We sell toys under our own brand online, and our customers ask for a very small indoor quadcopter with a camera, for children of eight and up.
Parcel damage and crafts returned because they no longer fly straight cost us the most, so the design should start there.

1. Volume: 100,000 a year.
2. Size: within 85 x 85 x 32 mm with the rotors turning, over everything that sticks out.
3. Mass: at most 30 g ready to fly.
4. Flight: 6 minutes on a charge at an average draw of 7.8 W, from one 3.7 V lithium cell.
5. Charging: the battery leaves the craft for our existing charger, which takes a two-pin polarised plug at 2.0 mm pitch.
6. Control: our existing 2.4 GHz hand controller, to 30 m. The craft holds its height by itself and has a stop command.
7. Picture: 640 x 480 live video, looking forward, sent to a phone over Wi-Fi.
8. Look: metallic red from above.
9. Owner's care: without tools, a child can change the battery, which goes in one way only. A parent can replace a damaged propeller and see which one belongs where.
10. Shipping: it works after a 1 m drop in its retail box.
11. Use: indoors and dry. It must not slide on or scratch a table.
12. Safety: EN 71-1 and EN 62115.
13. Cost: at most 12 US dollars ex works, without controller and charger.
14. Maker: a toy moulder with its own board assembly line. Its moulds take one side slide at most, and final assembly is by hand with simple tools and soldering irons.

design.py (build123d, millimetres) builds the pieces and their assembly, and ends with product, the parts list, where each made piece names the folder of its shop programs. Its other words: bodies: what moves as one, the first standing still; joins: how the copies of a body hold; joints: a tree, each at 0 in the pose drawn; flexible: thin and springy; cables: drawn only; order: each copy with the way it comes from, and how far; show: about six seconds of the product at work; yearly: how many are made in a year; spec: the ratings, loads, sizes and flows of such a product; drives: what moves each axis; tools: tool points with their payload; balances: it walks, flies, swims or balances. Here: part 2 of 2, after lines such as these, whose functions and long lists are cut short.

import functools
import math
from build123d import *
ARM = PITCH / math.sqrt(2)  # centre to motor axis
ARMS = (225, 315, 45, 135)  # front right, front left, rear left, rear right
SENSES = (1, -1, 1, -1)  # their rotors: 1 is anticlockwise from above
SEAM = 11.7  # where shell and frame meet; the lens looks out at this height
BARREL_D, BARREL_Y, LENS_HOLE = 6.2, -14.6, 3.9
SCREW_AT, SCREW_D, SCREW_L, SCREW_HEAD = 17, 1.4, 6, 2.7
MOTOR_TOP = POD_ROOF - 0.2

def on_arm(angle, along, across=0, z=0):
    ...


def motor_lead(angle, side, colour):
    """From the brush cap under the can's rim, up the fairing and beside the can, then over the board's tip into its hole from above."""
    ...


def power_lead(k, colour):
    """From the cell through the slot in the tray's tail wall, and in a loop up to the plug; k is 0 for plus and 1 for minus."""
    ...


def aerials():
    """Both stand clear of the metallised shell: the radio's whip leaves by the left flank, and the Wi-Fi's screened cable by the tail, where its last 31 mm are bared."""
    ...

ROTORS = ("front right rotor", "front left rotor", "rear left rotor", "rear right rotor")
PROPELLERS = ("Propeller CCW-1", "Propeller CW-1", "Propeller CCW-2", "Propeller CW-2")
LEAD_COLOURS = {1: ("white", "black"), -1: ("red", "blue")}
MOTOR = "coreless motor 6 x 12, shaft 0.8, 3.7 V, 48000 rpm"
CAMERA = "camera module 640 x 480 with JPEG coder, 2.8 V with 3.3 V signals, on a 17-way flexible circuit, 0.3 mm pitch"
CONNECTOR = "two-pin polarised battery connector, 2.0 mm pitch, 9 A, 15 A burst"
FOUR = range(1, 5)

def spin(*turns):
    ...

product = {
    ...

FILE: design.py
    "pieces": {
        "Top shell": {"folder": "top_shell", "material": "ABS", "finish": "#c4202a paint"},  # vacuum-metallised under a clear red lacquer
        "Lower frame": {"folder": "lower_frame", "material": "ABS", "finish": "white plastic"},
        "Propeller CW": {"folder": "propeller_cw", "material": "PA6", "finish": "#2e3030 plastic"},
        "Propeller CCW": {"folder": "propeller_ccw", "material": "PA6", "finish": "#2e3030 plastic"},
        "Guard": {"folder": "guard", "material": "PA6", "finish": "#c4202a plastic"},  # with mica for a metallic sheen; not metallised, for the aerials' sake
        "Foot": {"folder": "foot", "material": "rubber", "finish": "black rubber"},
        "Battery tray": {"folder": "battery_tray", "material": "PA6", "finish": "black plastic"},
        "Flight board": {"folder": "flight_board", "material": "FR4", "finish": "black plastic"},  # the boards' finish is their solder mask
        "WiFi board": {"folder": "wifi_board", "material": "FR4", "finish": "green plastic"},
        "Sensor foam": {"folder": "sensor_foam", "material": "foam", "finish": "black foam"},
        "Motor can": {"bought": MOTOR, "material": "steel, nickel plated", "finish": "nickel", "grams": 1.53},  # with its rotor and leads; the grams of bought parts are estimates
        "Motor shaft": {"bought": MOTOR, "material": "stainless steel", "finish": "steel", "grams": 0.07},
        "Camera head": {"bought": CAMERA, "material": "PC", "finish": "black plastic", "grams": 0.2},
        "Camera lens": {"bought": CAMERA, "material": "acrylic", "finish": "#14284a plastic", "grams": 0.01},
        "Camera flex": {"bought": CAMERA, "material": "polyimide", "finish": "#b8741a plastic", "grams": 0.02, "flexible": True},
        "Flex socket": {"bought": "FPC socket FH26-17S, 17 ways, 0.3 mm pitch, flip lock", "material": "PA6", "finish": "beige plastic", "grams": 0.04},
        "Stack header": {"bought": "pin header 1x4, 1.27 mm pitch, straight, 1 A", "material": "PA6", "finish": "black plastic", "grams": 0.04},
        "Stack receptacle": {"bought": "pin header, female 1x4, 1.27 mm pitch, 2 mm high, 1 A", "material": "PA6", "finish": "black plastic", "grams": 0.04},
        "Cell": {"bought": "lithium polymer pouch cell 601725, 3.7 V, 210 mAh, 30 C, 60 C burst, 6 x 17 x 27 with 10 A protection board and thermistor", "material": "foil pouch, lithium polymer", "finish": "silver foil", "grams": 6},
        "Power socket": {"bought": f"{CONNECTOR}, board socket", "material": "PA6", "finish": "white plastic", "grams": 0.2},
        "Battery plug": {"bought": f"{CONNECTOR}, lead plug", "material": "PA6", "finish": "red plastic", "grams": 0.15},
        "Screw": {"bought": f"TAPPING {SCREW_D}x{SCREW_L}"},
    },
    "bodies": {"airframe": ["Lower frame-1"], **{name: [f"Motor shaft-{n}", prop] for n, name, prop in zip(FOUR, ROTORS, PROPELLERS)}},
    "joins": [
        ["Top shell-1", "Lower frame-1", "snap"],
        ["Guard-1", "Top shell-1", "press"],  # the propellers above only catch it if it comes loose
        *[[f"Foot-{n}", "Lower frame-1", "press"] for n in FOUR],
        *[[f"Motor can-{n}", "Lower frame-1", "press"] for n in FOUR],
        *[[prop, f"Motor shaft-{n}", "press"] for n, prop in zip(FOUR, PROPELLERS)],
        # The two "glue" joins are a self-adhesive face and double-sided tape
        ["Sensor foam-1", "Flight board-1", "glue"],  # the stock has adhesive at the rim only, so that the port breathes
        ["Cell-1", "Battery tray-1", "glue"],
        ["Power socket-1", "Flight board-1", "solder"],
        ["Battery plug-1", "Power socket-1", "press"],  # by its contacts
        *[[f"Stack header-{n}", "Flight board-1", "solder"] for n in (1, 2)],
        *[[f"Stack receptacle-{n}", "WiFi board-1", "solder"] for n in (1, 2)],
        *[[f"Stack receptacle-{n}", f"Stack header-{n}", "press"] for n in (1, 2)],  # by their contacts
        ["Flex socket-1", "WiFi board-1", "solder"],
        ["Camera flex-1", "Flex socket-1", "press"],  # by its contacts, which the flip lock closes
        ["Battery tray-1", "Lower frame-1", "snap"],  # a pinch of about 2 N on its pads frees it for charging
    ],
    "joints": [{"name": name, "type": "hinge", "on": "airframe", "moves": name, "at": list(on_arm(angle, ARM, z=MOTOR_TOP)), "axis": [0, 0, 1]} for name, angle in zip(ROTORS, ARMS)],
    # Direct drive, with calculated figures. Rated: 0.55 A gives 0.35 mN m at 38,000 rpm and about 9 g of lift; hover takes about 0.38 A at 32,500 rpm.
    # Peak: 1.3 A a motor, 5.5 A with the electronics. A motor has 1.4 ohm: blocked, one takes up to 2.5 A, and all four 7 A through the pack's 0.25 ohm.
    "drives": [{"joint": name, "by": [f"Motor can-{n}", f"Motor shaft-{n}"], "rated": 0.00035, "peak": 0.0009, "speed": 38000 * 6, "brake": False} for n, name in zip(FOUR, ROTORS)],
    "tools": [{"on": "Camera head-1", "at": [0, BARREL_Y, SEAM], "payload_kg": 0}],
    "balances": True,  # it flies
    # Rails: VBAT, 3.7 V from the cell through the red plug: 1.8 A in hover, 2.5 A at full throttle, 5.5 A peak, 7 A with all rotors blocked.
    #        The cell gives 6.3 A, and 12.6 A in bursts; plug and socket bear 9 A, and the flight board the 7 A. The cell's protection board is the fuse,
    #        the controller stops blocked rotors by their current, and pulling the plug isolates the craft.
    #        +3V0, 40 mA from U5 on the flight board: controller U1, inertial sensor U2, pressure sensor U3, radio U4.
    #        +3V3, 200 mA (500 in bursts) from buck-boost converter U6 on the flight board, down to 2.4 V of VBAT: the Wi-Fi board.
    #        +2V8, 40 mA from U2 on the Wi-Fi board: the camera head, whose JPEG stream is about 4 Mbit/s at 25 frames a second.
    # Motors: Q1 to Q4 (5 A MOSFETs for a 3 V gate, with flyback diodes) switch their low sides, through two 0.5 mm leads each from M1 to M4.
    #        R1 to R4, 0.02 ohm under each switch, show U1 each motor's mean current; more than 1 A for 0.2 s turns Q1 to Q4 off. The limit falls with the square of the throttle.
    # Lamps: Q5 switches four LEDs under the arm vents. Stop: a radio command, or a lost link, turns Q1 to Q4 off.
    # Wi-Fi board: +3V3, ground and a serial line by the two headers; the camera head by its flexible circuit. Each board has an aerial.
    #        Its 0.6 W go through six ground pins into the flight board's planes, and into the air that crosses from flank to flank.
    "cables": [
        *[motor_lead(angle, side, colour) for angle, sense in zip(ARMS, SENSES) for side, colour in zip((1, -1), LEAD_COLOURS[sense])],
        power_lead(0, "red"), power_lead(1, "black"),
        *aerials(),
    ],
    "order": [
        {"put": ["Lower frame-1"]},
        {"put": [f"Foot-{n}" for n in FOUR], "from": [0, 0, -1], "travel": 8},
        # Each motor goes in with its leads laid up its inboard side, in the fairing's slot; they are soldered from above once the board is in
        *[{"put": [f"Motor can-{n}", f"Motor shaft-{n}"], "from": [0, 0, 1], "travel": 15} for n in FOUR],
        {"group": "flight", "steps": [{"put": ["Flight board-1"]}, {"put": ["Stack header-1", "Stack header-2", "Power socket-1"], "from": [0, 0, 1], "travel": 8},
                                      {"put": ["Sensor foam-1"], "from": [0, 0, 1], "travel": 8}]},
        {"put": ["@flight"], "from": [0, 0, 1], "travel": 15},
        {"group": "video", "steps": [{"put": ["WiFi board-1"]}, {"put": ["Flex socket-1"], "from": [0, 0, 1], "travel": 5},
                                     {"put": ["Stack receptacle-1", "Stack receptacle-2"], "from": [0, 0, -1], "travel": 5},
                                     {"put": ["Camera head-1", "Camera lens-1", "Camera flex-1"], "from": [0, -1, 0], "travel": 8}]},
        {"put": ["@video"], "from": [0, 0, 1], "travel": 18},
        {"put": ["Top shell-1"], "from": [0, 0, 1], "travel": 18},
        {"put": [f"Screw-{n}" for n in FOUR], "from": [0, 0, -1], "travel": 18},
        {"put": ["Guard-1"], "from": [0, 0, 1], "travel": 8},
        {"put": list(PROPELLERS), "from": [0, 0, 1], "travel": 8},
        {"group": "battery", "steps": [{"put": ["Battery tray-1"]}, {"put": ["Cell-1"], "from": [0, 0, 1], "travel": 10}]},
        {"put": ["@battery"], "from": [0, 1, 0], "travel": 40},
        {"put": ["Battery plug-1"], "from": [0, 1, 0], "travel": 8},  # it comes on the cell's leads
    ],
    "show": [
        {"light": True, "seconds": 0.5},
        {"move": spin(2, 2, 2, 2), "seconds": 1.5},  # spool up
        {"move": spin(7, 7, 7, 7), "seconds": 1.5, "steady": True},  # climb
        {"move": spin(11, 11, 13, 13), "seconds": 1.5, "steady": True},  # nose down: the rear pair runs faster
        {"move": spin(17, 15, 19, 17), "seconds": 1.5, "steady": True},  # yaw: one diagonal runs faster
    ],
    "spec": {"size": [None, None, 28], "grams": 26.4, "volts": 3.7, "watts": 7.8, "run_hours": 0.1},
}
